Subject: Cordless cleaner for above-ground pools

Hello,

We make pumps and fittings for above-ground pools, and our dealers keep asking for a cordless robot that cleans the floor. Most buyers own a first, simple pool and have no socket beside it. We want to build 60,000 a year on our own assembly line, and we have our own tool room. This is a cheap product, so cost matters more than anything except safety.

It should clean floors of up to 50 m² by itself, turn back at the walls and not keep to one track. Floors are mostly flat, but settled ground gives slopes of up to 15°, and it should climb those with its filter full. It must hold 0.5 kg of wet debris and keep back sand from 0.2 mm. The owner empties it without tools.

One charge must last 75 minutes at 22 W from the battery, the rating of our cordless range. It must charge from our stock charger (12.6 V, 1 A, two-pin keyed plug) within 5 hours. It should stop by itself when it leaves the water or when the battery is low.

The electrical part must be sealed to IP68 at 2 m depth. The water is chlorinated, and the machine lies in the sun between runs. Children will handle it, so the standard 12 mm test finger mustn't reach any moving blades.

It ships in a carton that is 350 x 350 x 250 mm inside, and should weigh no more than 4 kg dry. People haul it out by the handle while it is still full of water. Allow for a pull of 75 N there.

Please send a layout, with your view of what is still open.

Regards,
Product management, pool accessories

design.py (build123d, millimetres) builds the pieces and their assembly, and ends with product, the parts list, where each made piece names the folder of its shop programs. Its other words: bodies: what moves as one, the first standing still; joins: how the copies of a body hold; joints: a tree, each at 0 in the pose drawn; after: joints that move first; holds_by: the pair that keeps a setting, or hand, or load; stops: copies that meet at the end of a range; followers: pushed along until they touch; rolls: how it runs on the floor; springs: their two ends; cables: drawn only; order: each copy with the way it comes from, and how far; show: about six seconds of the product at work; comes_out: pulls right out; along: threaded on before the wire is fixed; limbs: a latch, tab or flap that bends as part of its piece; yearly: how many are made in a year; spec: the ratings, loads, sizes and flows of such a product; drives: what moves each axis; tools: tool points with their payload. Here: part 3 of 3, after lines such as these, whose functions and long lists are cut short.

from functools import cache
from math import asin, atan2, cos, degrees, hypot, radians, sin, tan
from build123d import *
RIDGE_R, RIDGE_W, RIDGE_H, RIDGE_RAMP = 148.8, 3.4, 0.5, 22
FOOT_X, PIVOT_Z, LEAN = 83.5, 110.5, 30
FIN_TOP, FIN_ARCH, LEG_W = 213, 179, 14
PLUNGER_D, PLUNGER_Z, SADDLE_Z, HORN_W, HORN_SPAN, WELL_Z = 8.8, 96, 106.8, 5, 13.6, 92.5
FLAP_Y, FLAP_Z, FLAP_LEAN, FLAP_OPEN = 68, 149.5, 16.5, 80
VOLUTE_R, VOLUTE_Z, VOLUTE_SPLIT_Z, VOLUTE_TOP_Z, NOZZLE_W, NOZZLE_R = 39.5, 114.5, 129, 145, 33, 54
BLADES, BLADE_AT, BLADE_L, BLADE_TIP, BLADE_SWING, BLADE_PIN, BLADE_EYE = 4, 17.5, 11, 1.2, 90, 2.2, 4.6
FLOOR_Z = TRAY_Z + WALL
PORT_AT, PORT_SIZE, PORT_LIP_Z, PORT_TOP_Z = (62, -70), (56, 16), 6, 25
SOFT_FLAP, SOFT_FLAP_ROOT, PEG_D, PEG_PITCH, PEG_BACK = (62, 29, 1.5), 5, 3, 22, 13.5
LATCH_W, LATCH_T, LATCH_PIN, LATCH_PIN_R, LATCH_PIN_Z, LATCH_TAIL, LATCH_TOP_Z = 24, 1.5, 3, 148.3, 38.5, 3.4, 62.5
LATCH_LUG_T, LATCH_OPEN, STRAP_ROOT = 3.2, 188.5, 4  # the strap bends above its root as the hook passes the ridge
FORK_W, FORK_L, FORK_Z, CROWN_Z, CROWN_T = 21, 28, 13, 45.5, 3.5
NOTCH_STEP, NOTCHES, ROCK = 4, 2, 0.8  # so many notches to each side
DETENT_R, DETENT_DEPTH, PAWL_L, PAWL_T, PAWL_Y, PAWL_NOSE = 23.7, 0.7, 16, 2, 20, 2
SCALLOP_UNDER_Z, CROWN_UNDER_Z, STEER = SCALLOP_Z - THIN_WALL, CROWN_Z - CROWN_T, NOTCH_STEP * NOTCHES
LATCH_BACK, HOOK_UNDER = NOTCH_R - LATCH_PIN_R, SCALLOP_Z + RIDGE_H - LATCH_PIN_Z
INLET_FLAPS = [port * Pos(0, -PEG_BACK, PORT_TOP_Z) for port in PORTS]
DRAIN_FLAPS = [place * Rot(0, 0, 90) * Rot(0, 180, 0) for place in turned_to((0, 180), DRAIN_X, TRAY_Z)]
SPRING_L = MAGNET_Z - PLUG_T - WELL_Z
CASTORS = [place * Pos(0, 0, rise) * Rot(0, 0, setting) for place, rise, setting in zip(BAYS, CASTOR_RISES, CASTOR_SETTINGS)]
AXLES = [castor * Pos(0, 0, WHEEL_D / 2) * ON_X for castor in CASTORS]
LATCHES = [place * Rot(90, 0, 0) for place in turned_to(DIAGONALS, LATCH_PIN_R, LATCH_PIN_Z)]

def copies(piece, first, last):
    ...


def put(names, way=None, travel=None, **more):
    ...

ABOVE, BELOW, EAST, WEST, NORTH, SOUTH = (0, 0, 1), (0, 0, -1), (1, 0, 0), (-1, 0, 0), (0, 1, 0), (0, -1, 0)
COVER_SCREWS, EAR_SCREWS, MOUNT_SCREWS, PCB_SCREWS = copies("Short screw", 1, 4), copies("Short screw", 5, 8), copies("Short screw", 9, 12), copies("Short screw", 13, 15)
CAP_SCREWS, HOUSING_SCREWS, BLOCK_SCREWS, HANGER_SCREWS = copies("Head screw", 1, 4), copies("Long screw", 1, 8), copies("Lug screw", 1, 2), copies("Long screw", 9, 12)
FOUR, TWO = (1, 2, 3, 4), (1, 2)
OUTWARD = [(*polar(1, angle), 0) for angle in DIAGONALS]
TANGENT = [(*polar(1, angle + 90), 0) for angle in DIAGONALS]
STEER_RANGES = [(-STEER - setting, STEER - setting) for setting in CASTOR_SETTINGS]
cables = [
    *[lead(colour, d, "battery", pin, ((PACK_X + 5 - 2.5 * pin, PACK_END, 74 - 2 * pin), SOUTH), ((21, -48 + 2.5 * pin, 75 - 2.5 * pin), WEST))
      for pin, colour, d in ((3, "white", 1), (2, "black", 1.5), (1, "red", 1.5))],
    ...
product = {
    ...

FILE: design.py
    "limbs": [
        *[{"name": f"{name} {k}", "of": f"{piece}-{k}", "box": [[-SOFT_FLAP[0], SOFT_FLAP_ROOT - 1, -0.1], [SOFT_FLAP[0], SOFT_FLAP[1], SOFT_FLAP[2] + 0.1]],
           "at": (place * Pos(0, SOFT_FLAP_ROOT - 1, 0.4)).position, "axis": Plane(place).x_dir, "range": [0, opening]}
          for name, piece, places, opening in (("inlet", "Inlet flap", INLET_FLAPS, 70), ("drain", "Drain flap", DRAIN_FLAPS, 25)) for k, place in zip(TWO, places)],
        *[{"name": f"hook {k}", "of": f"Latch-{k}", "box": [[-6, STRAP_ROOT, -LATCH_W], [8, 30, LATCH_W]],
           "at": (pin * Pos(LATCH_BACK + LATCH_T / 2, STRAP_ROOT, 0)).position, "axis": axis, "range": [0, 8]} for k, pin, axis in zip(FOUR, LATCHES, TANGENT)],
        *[{"name": f"pawl {k}", "of": f"Castor fork-{k}", "box": [[1 - PAWL_L, PAWL_Y - PAWL_T - 1, CROWN_UNDER_Z - 1], [PAWL_NOSE, DETENT_R + 1, CROWN_Z + 1]],
           "at": (castor * Pos(1 - PAWL_L, PAWL_Y - PAWL_T / 2, CROWN_UNDER_Z)).position, "axis": BELOW, "range": [0, 5]} for k, castor in zip(FOUR, CASTORS)],
    ],
    "stops": [
        {"joint": "lift", "at": 0, "between": ["Dome-1", "Tray-1"]},
        *[{"joint": f"blade {k}", "at": at, "between": [f"Blade-{k}", "Impeller shroud-1"]} for k in FOUR for at in (0, 2 * BLADE_SWING)],
        *[{"joint": "volute", "at": at, "between": ["Lower volute-1", "Dome-1"]} for at in (-180, 0)],
        *[{"joint": f"outlet {k}", "at": at, "between": [f"Outlet flap-{k}", "Head-1"]} for k in TWO for at in (0, FLAP_OPEN)],
        *[{"joint": "fin", "at": at, "between": ["Handle-1", "Dome-1"]} for at in (-LEAN, LEAN)],
        *[{"joint": f"latch {k}", "at": at, "between": [f"hook {k}", "Tray-1"]} for k in FOUR for at in (0, LATCH_OPEN)],
        *[{"joint": f"castor {k}", "at": at, "between": [f"pawl {k}", "Tray-1"]} for k, limits in zip(FOUR, STEER_RANGES) for at in limits],
    ],
    "followers": [{"joint": "plunger", "between": ["Plunger-1", "Handle-1"], "toward": 1},
                  *[{"joint": f"hook {k}", "between": [f"hook {k}", "Dome-1"], "toward": -1} for k in FOUR],
                  *[{"joint": f"pawl {k}", "between": [f"pawl {k}", "Tray-1"], "toward": -1} for k in FOUR]],
    "springs": [{"copy": "Fin spring-1", "from": ["top", [-FOOT_X, 0, WELL_Z]], "to": ["plunger", [-FOOT_X, 0, WELL_Z + SPRING_L]]}],
    "drives": [{"joint": "impeller", "by": ["Motor-1", "Motor shaft-1"], "rated": 0.055, "peak": 0.09, "speed": 2600 * 6, "brake": False}],
    "tools": [{"on": "Tray-1", "at": [0, 0, FLOOR_Z], "payload_kg": 0.5}],  # wet debris
    "rolls": {"along": [0, 1, 0], "wheels": [[f"wheel {k}", f"Wheel-{k}"] for k in FOUR]},
    "cables": cables,
    "order": [
        {"group": "drive", "steps": [put("Motor plate-1"), put(["Motor-1", "Motor shaft-1"], BELOW, 65), put(copies("Motor screw", 1, 2), ABOVE, 15)]},
        # The lip seal goes on after the drive, greased, over a sleeve that covers thread and flat.
        {"group": "lid", "steps": [put("Housing lid-1"), put("Hall sensor-1", BELOW, 10), put("@drive", BELOW, 62), put(MOUNT_SCREWS, BELOW, 15), put("Shaft seal-1", ABOVE, 55),
                                   put("Cable tie-1", in_place="tied"), put("Housing seal-1", BELOW, 75)]},
        {"group": "impeller", "steps": [put("Impeller disc-1"), put(copies("Blade", 1, 4), BELOW, 20), put("Impeller shroud-1", BELOW, 10)]},
        {"group": "unit", "steps": [put("Housing can-1"), put("Switch-1", WEST, 16), put("Button boot-1", WEST, 8), put("Button bezel-1", WEST, 8),
                                    put(["Charging socket-1", *copies("Electrode", 1, 2)], BELOW, 14), put("Potting-1", in_place="poured"),
                                    put("Control board-1", ABOVE, 45), put(PCB_SCREWS, ABOVE, 50), put("Battery pack-1", ABOVE, 70), put("Battery pad-1", ABOVE, 15),
                                    put("@lid", ABOVE, 70), put(HOUSING_SCREWS, ABOVE, 25), put(BLOCK_SCREWS, BELOW, 25),
                                    put("Filter seal-1", BELOW, 52), put("Inlet ring-1", ABOVE, 55), put("@impeller", ABOVE, 25), put("Lock nut-1", ABOVE, 8)]},
        {"group": "volute", "steps": [put("Lower volute-1"), put("Upper volute-1", ABOVE, 15), put(EAR_SCREWS, ABOVE, 25)]},
        {"group": "head", "steps": [put("Head-1"), put("Outlet flap-1", SOUTH, 20), put("Outlet flap-2", NORTH, 20),
                                    put(["Flap pin-1", "Flap pin-4"], EAST, 12), put(["Flap pin-2", "Flap pin-3"], WEST, 12)]},
        {"group": "top", "steps": [put("Dome-1"), put("@volute", ABOVE, 15), put("@head", ABOVE, 45), put(CAP_SCREWS, BELOW, 80), put("@unit", BELOW, 95), put(HANGER_SCREWS, BELOW, 55)]},
        *[{"group": f"castor {k}", "steps": [put(f"Castor fork-{k}"), put(f"Wheel-{k}", BELOW, 30), put(f"Axle-{k}", Plane(axle).z_dir, 24)]}
          for k, axle in zip(FOUR, AXLES)],
        # The frame comes out of its mould with the mesh in it; here it is put on as a piece
        {"group": "filter", "steps": [put("Filter mesh-1"), put("Filter frame-1", BELOW, 15), put("Filter foam-1", ABOVE, 15), put("Filter grid-1", ABOVE, 15)]},
        {"group": "plunger", "steps": [put("Plunger-1"), put("Magnet-1", BELOW, 12), put("Magnet plug-1", BELOW, 10)]},
        put("Tray-1"),
        put(copies("Drain mesh", 1, 2), ABOVE, 45), put(copies("Drain frame", 1, 2), ABOVE, 45),
        put(copies("Ballast", 1, 2), ABOVE, 45), put(copies("Ballast cover", 1, 2), ABOVE, 37), put(COVER_SCREWS, ABOVE, 42),
        put(copies("Inlet flap", 1, 2), ABOVE, 40), put(copies("Drain flap", 1, 2), BELOW, 15),
        put("Scraper-1", BELOW, 12), put("Scraper-2", BELOW, 12), put(copies("Scraper screw", 1, 6), BELOW, 20),
        *[put(f"@castor {k}", BELOW, 60) for k in FOUR],
        put(copies("Castor collar", 1, 4), ABOVE, 15), put(copies("Castor screw", 1, 4), ABOVE, 20),
        put("@filter", ABOVE, 30),
        put("@top", ABOVE, 65),
        # The latches are pinned to the tray open, and shut last; here they go on shut
        *[step for k, out, along in zip(FOUR, OUTWARD, TANGENT) for step in (put(f"Latch-{k}", path=[[0, 0, RIDGE_H + 0.1], [15 * out[0], 15 * out[1], 0]]), put(f"Latch pin-{k}", along, 34))],
        put("Fin spring-1", ABOVE, 25), put("@plunger", ABOVE, 20), put("Handle-1", ABOVE, 55),
        put("Pivot screw-1", EAST, 24), put("Pivot screw-2", WEST, 24),
    ],
    "show": [
        {"move": {"castor 2": -NOTCH_STEP}, "seconds": 0.4},
        {"move": {"impeller": 720, "outlet 2": FLAP_OPEN, "inlet 1": 70, "inlet 2": 70}, "seconds": 0.6, "steady": True},
        {"move": {"impeller": 2520, "roll": -220, "fin": -LEAN}, "seconds": 1.5, "steady": True},
        {"move": {"fin": 0, "outlet 2": 0, "inlet 1": 0, "inlet 2": 0}, "seconds": 0.5},
        {"move": {"impeller": 1800, "volute": -180, **{f"blade {k}": 2 * BLADE_SWING for k in FOUR}}, "seconds": 0.7, "steady": True},
        {"move": {"impeller": 1080, "outlet 1": FLAP_OPEN, "inlet 1": 70, "inlet 2": 70, "fin": LEAN}, "seconds": 0.6, "steady": True},
        {"move": {"impeller": -720, "roll": 0}, "seconds": 1.5, "steady": True},
        {"move": {"fin": 0, "outlet 1": 0, "inlet 1": 0, "inlet 2": 0, "castor 2": 0}, "seconds": 0.5},
    ],
    "spec": {"grams": 3000, "volts": 10.95, "watts": 22, "run_hours": 1.25,
             "ip": 68,  # of the sealed housing; all else is flooded
             "loads": [{"on": "Handle-1", "newtons": 75, "way": [0, 0, 1], "at": [0, 0, FIN_ARCH]}],  # lifted out full of water
             "flows": [{"of": "water", "bar": 0.05, "in": [*PORT_AT, PORT_LIP_Z + 2], "out": [0, FLAP_Y, VOLUTE_SPLIT_Z], "open": {"inlet 1": 70, "inlet 2": 70, "outlet 2": FLAP_OPEN}, "bore": 6}]},
}
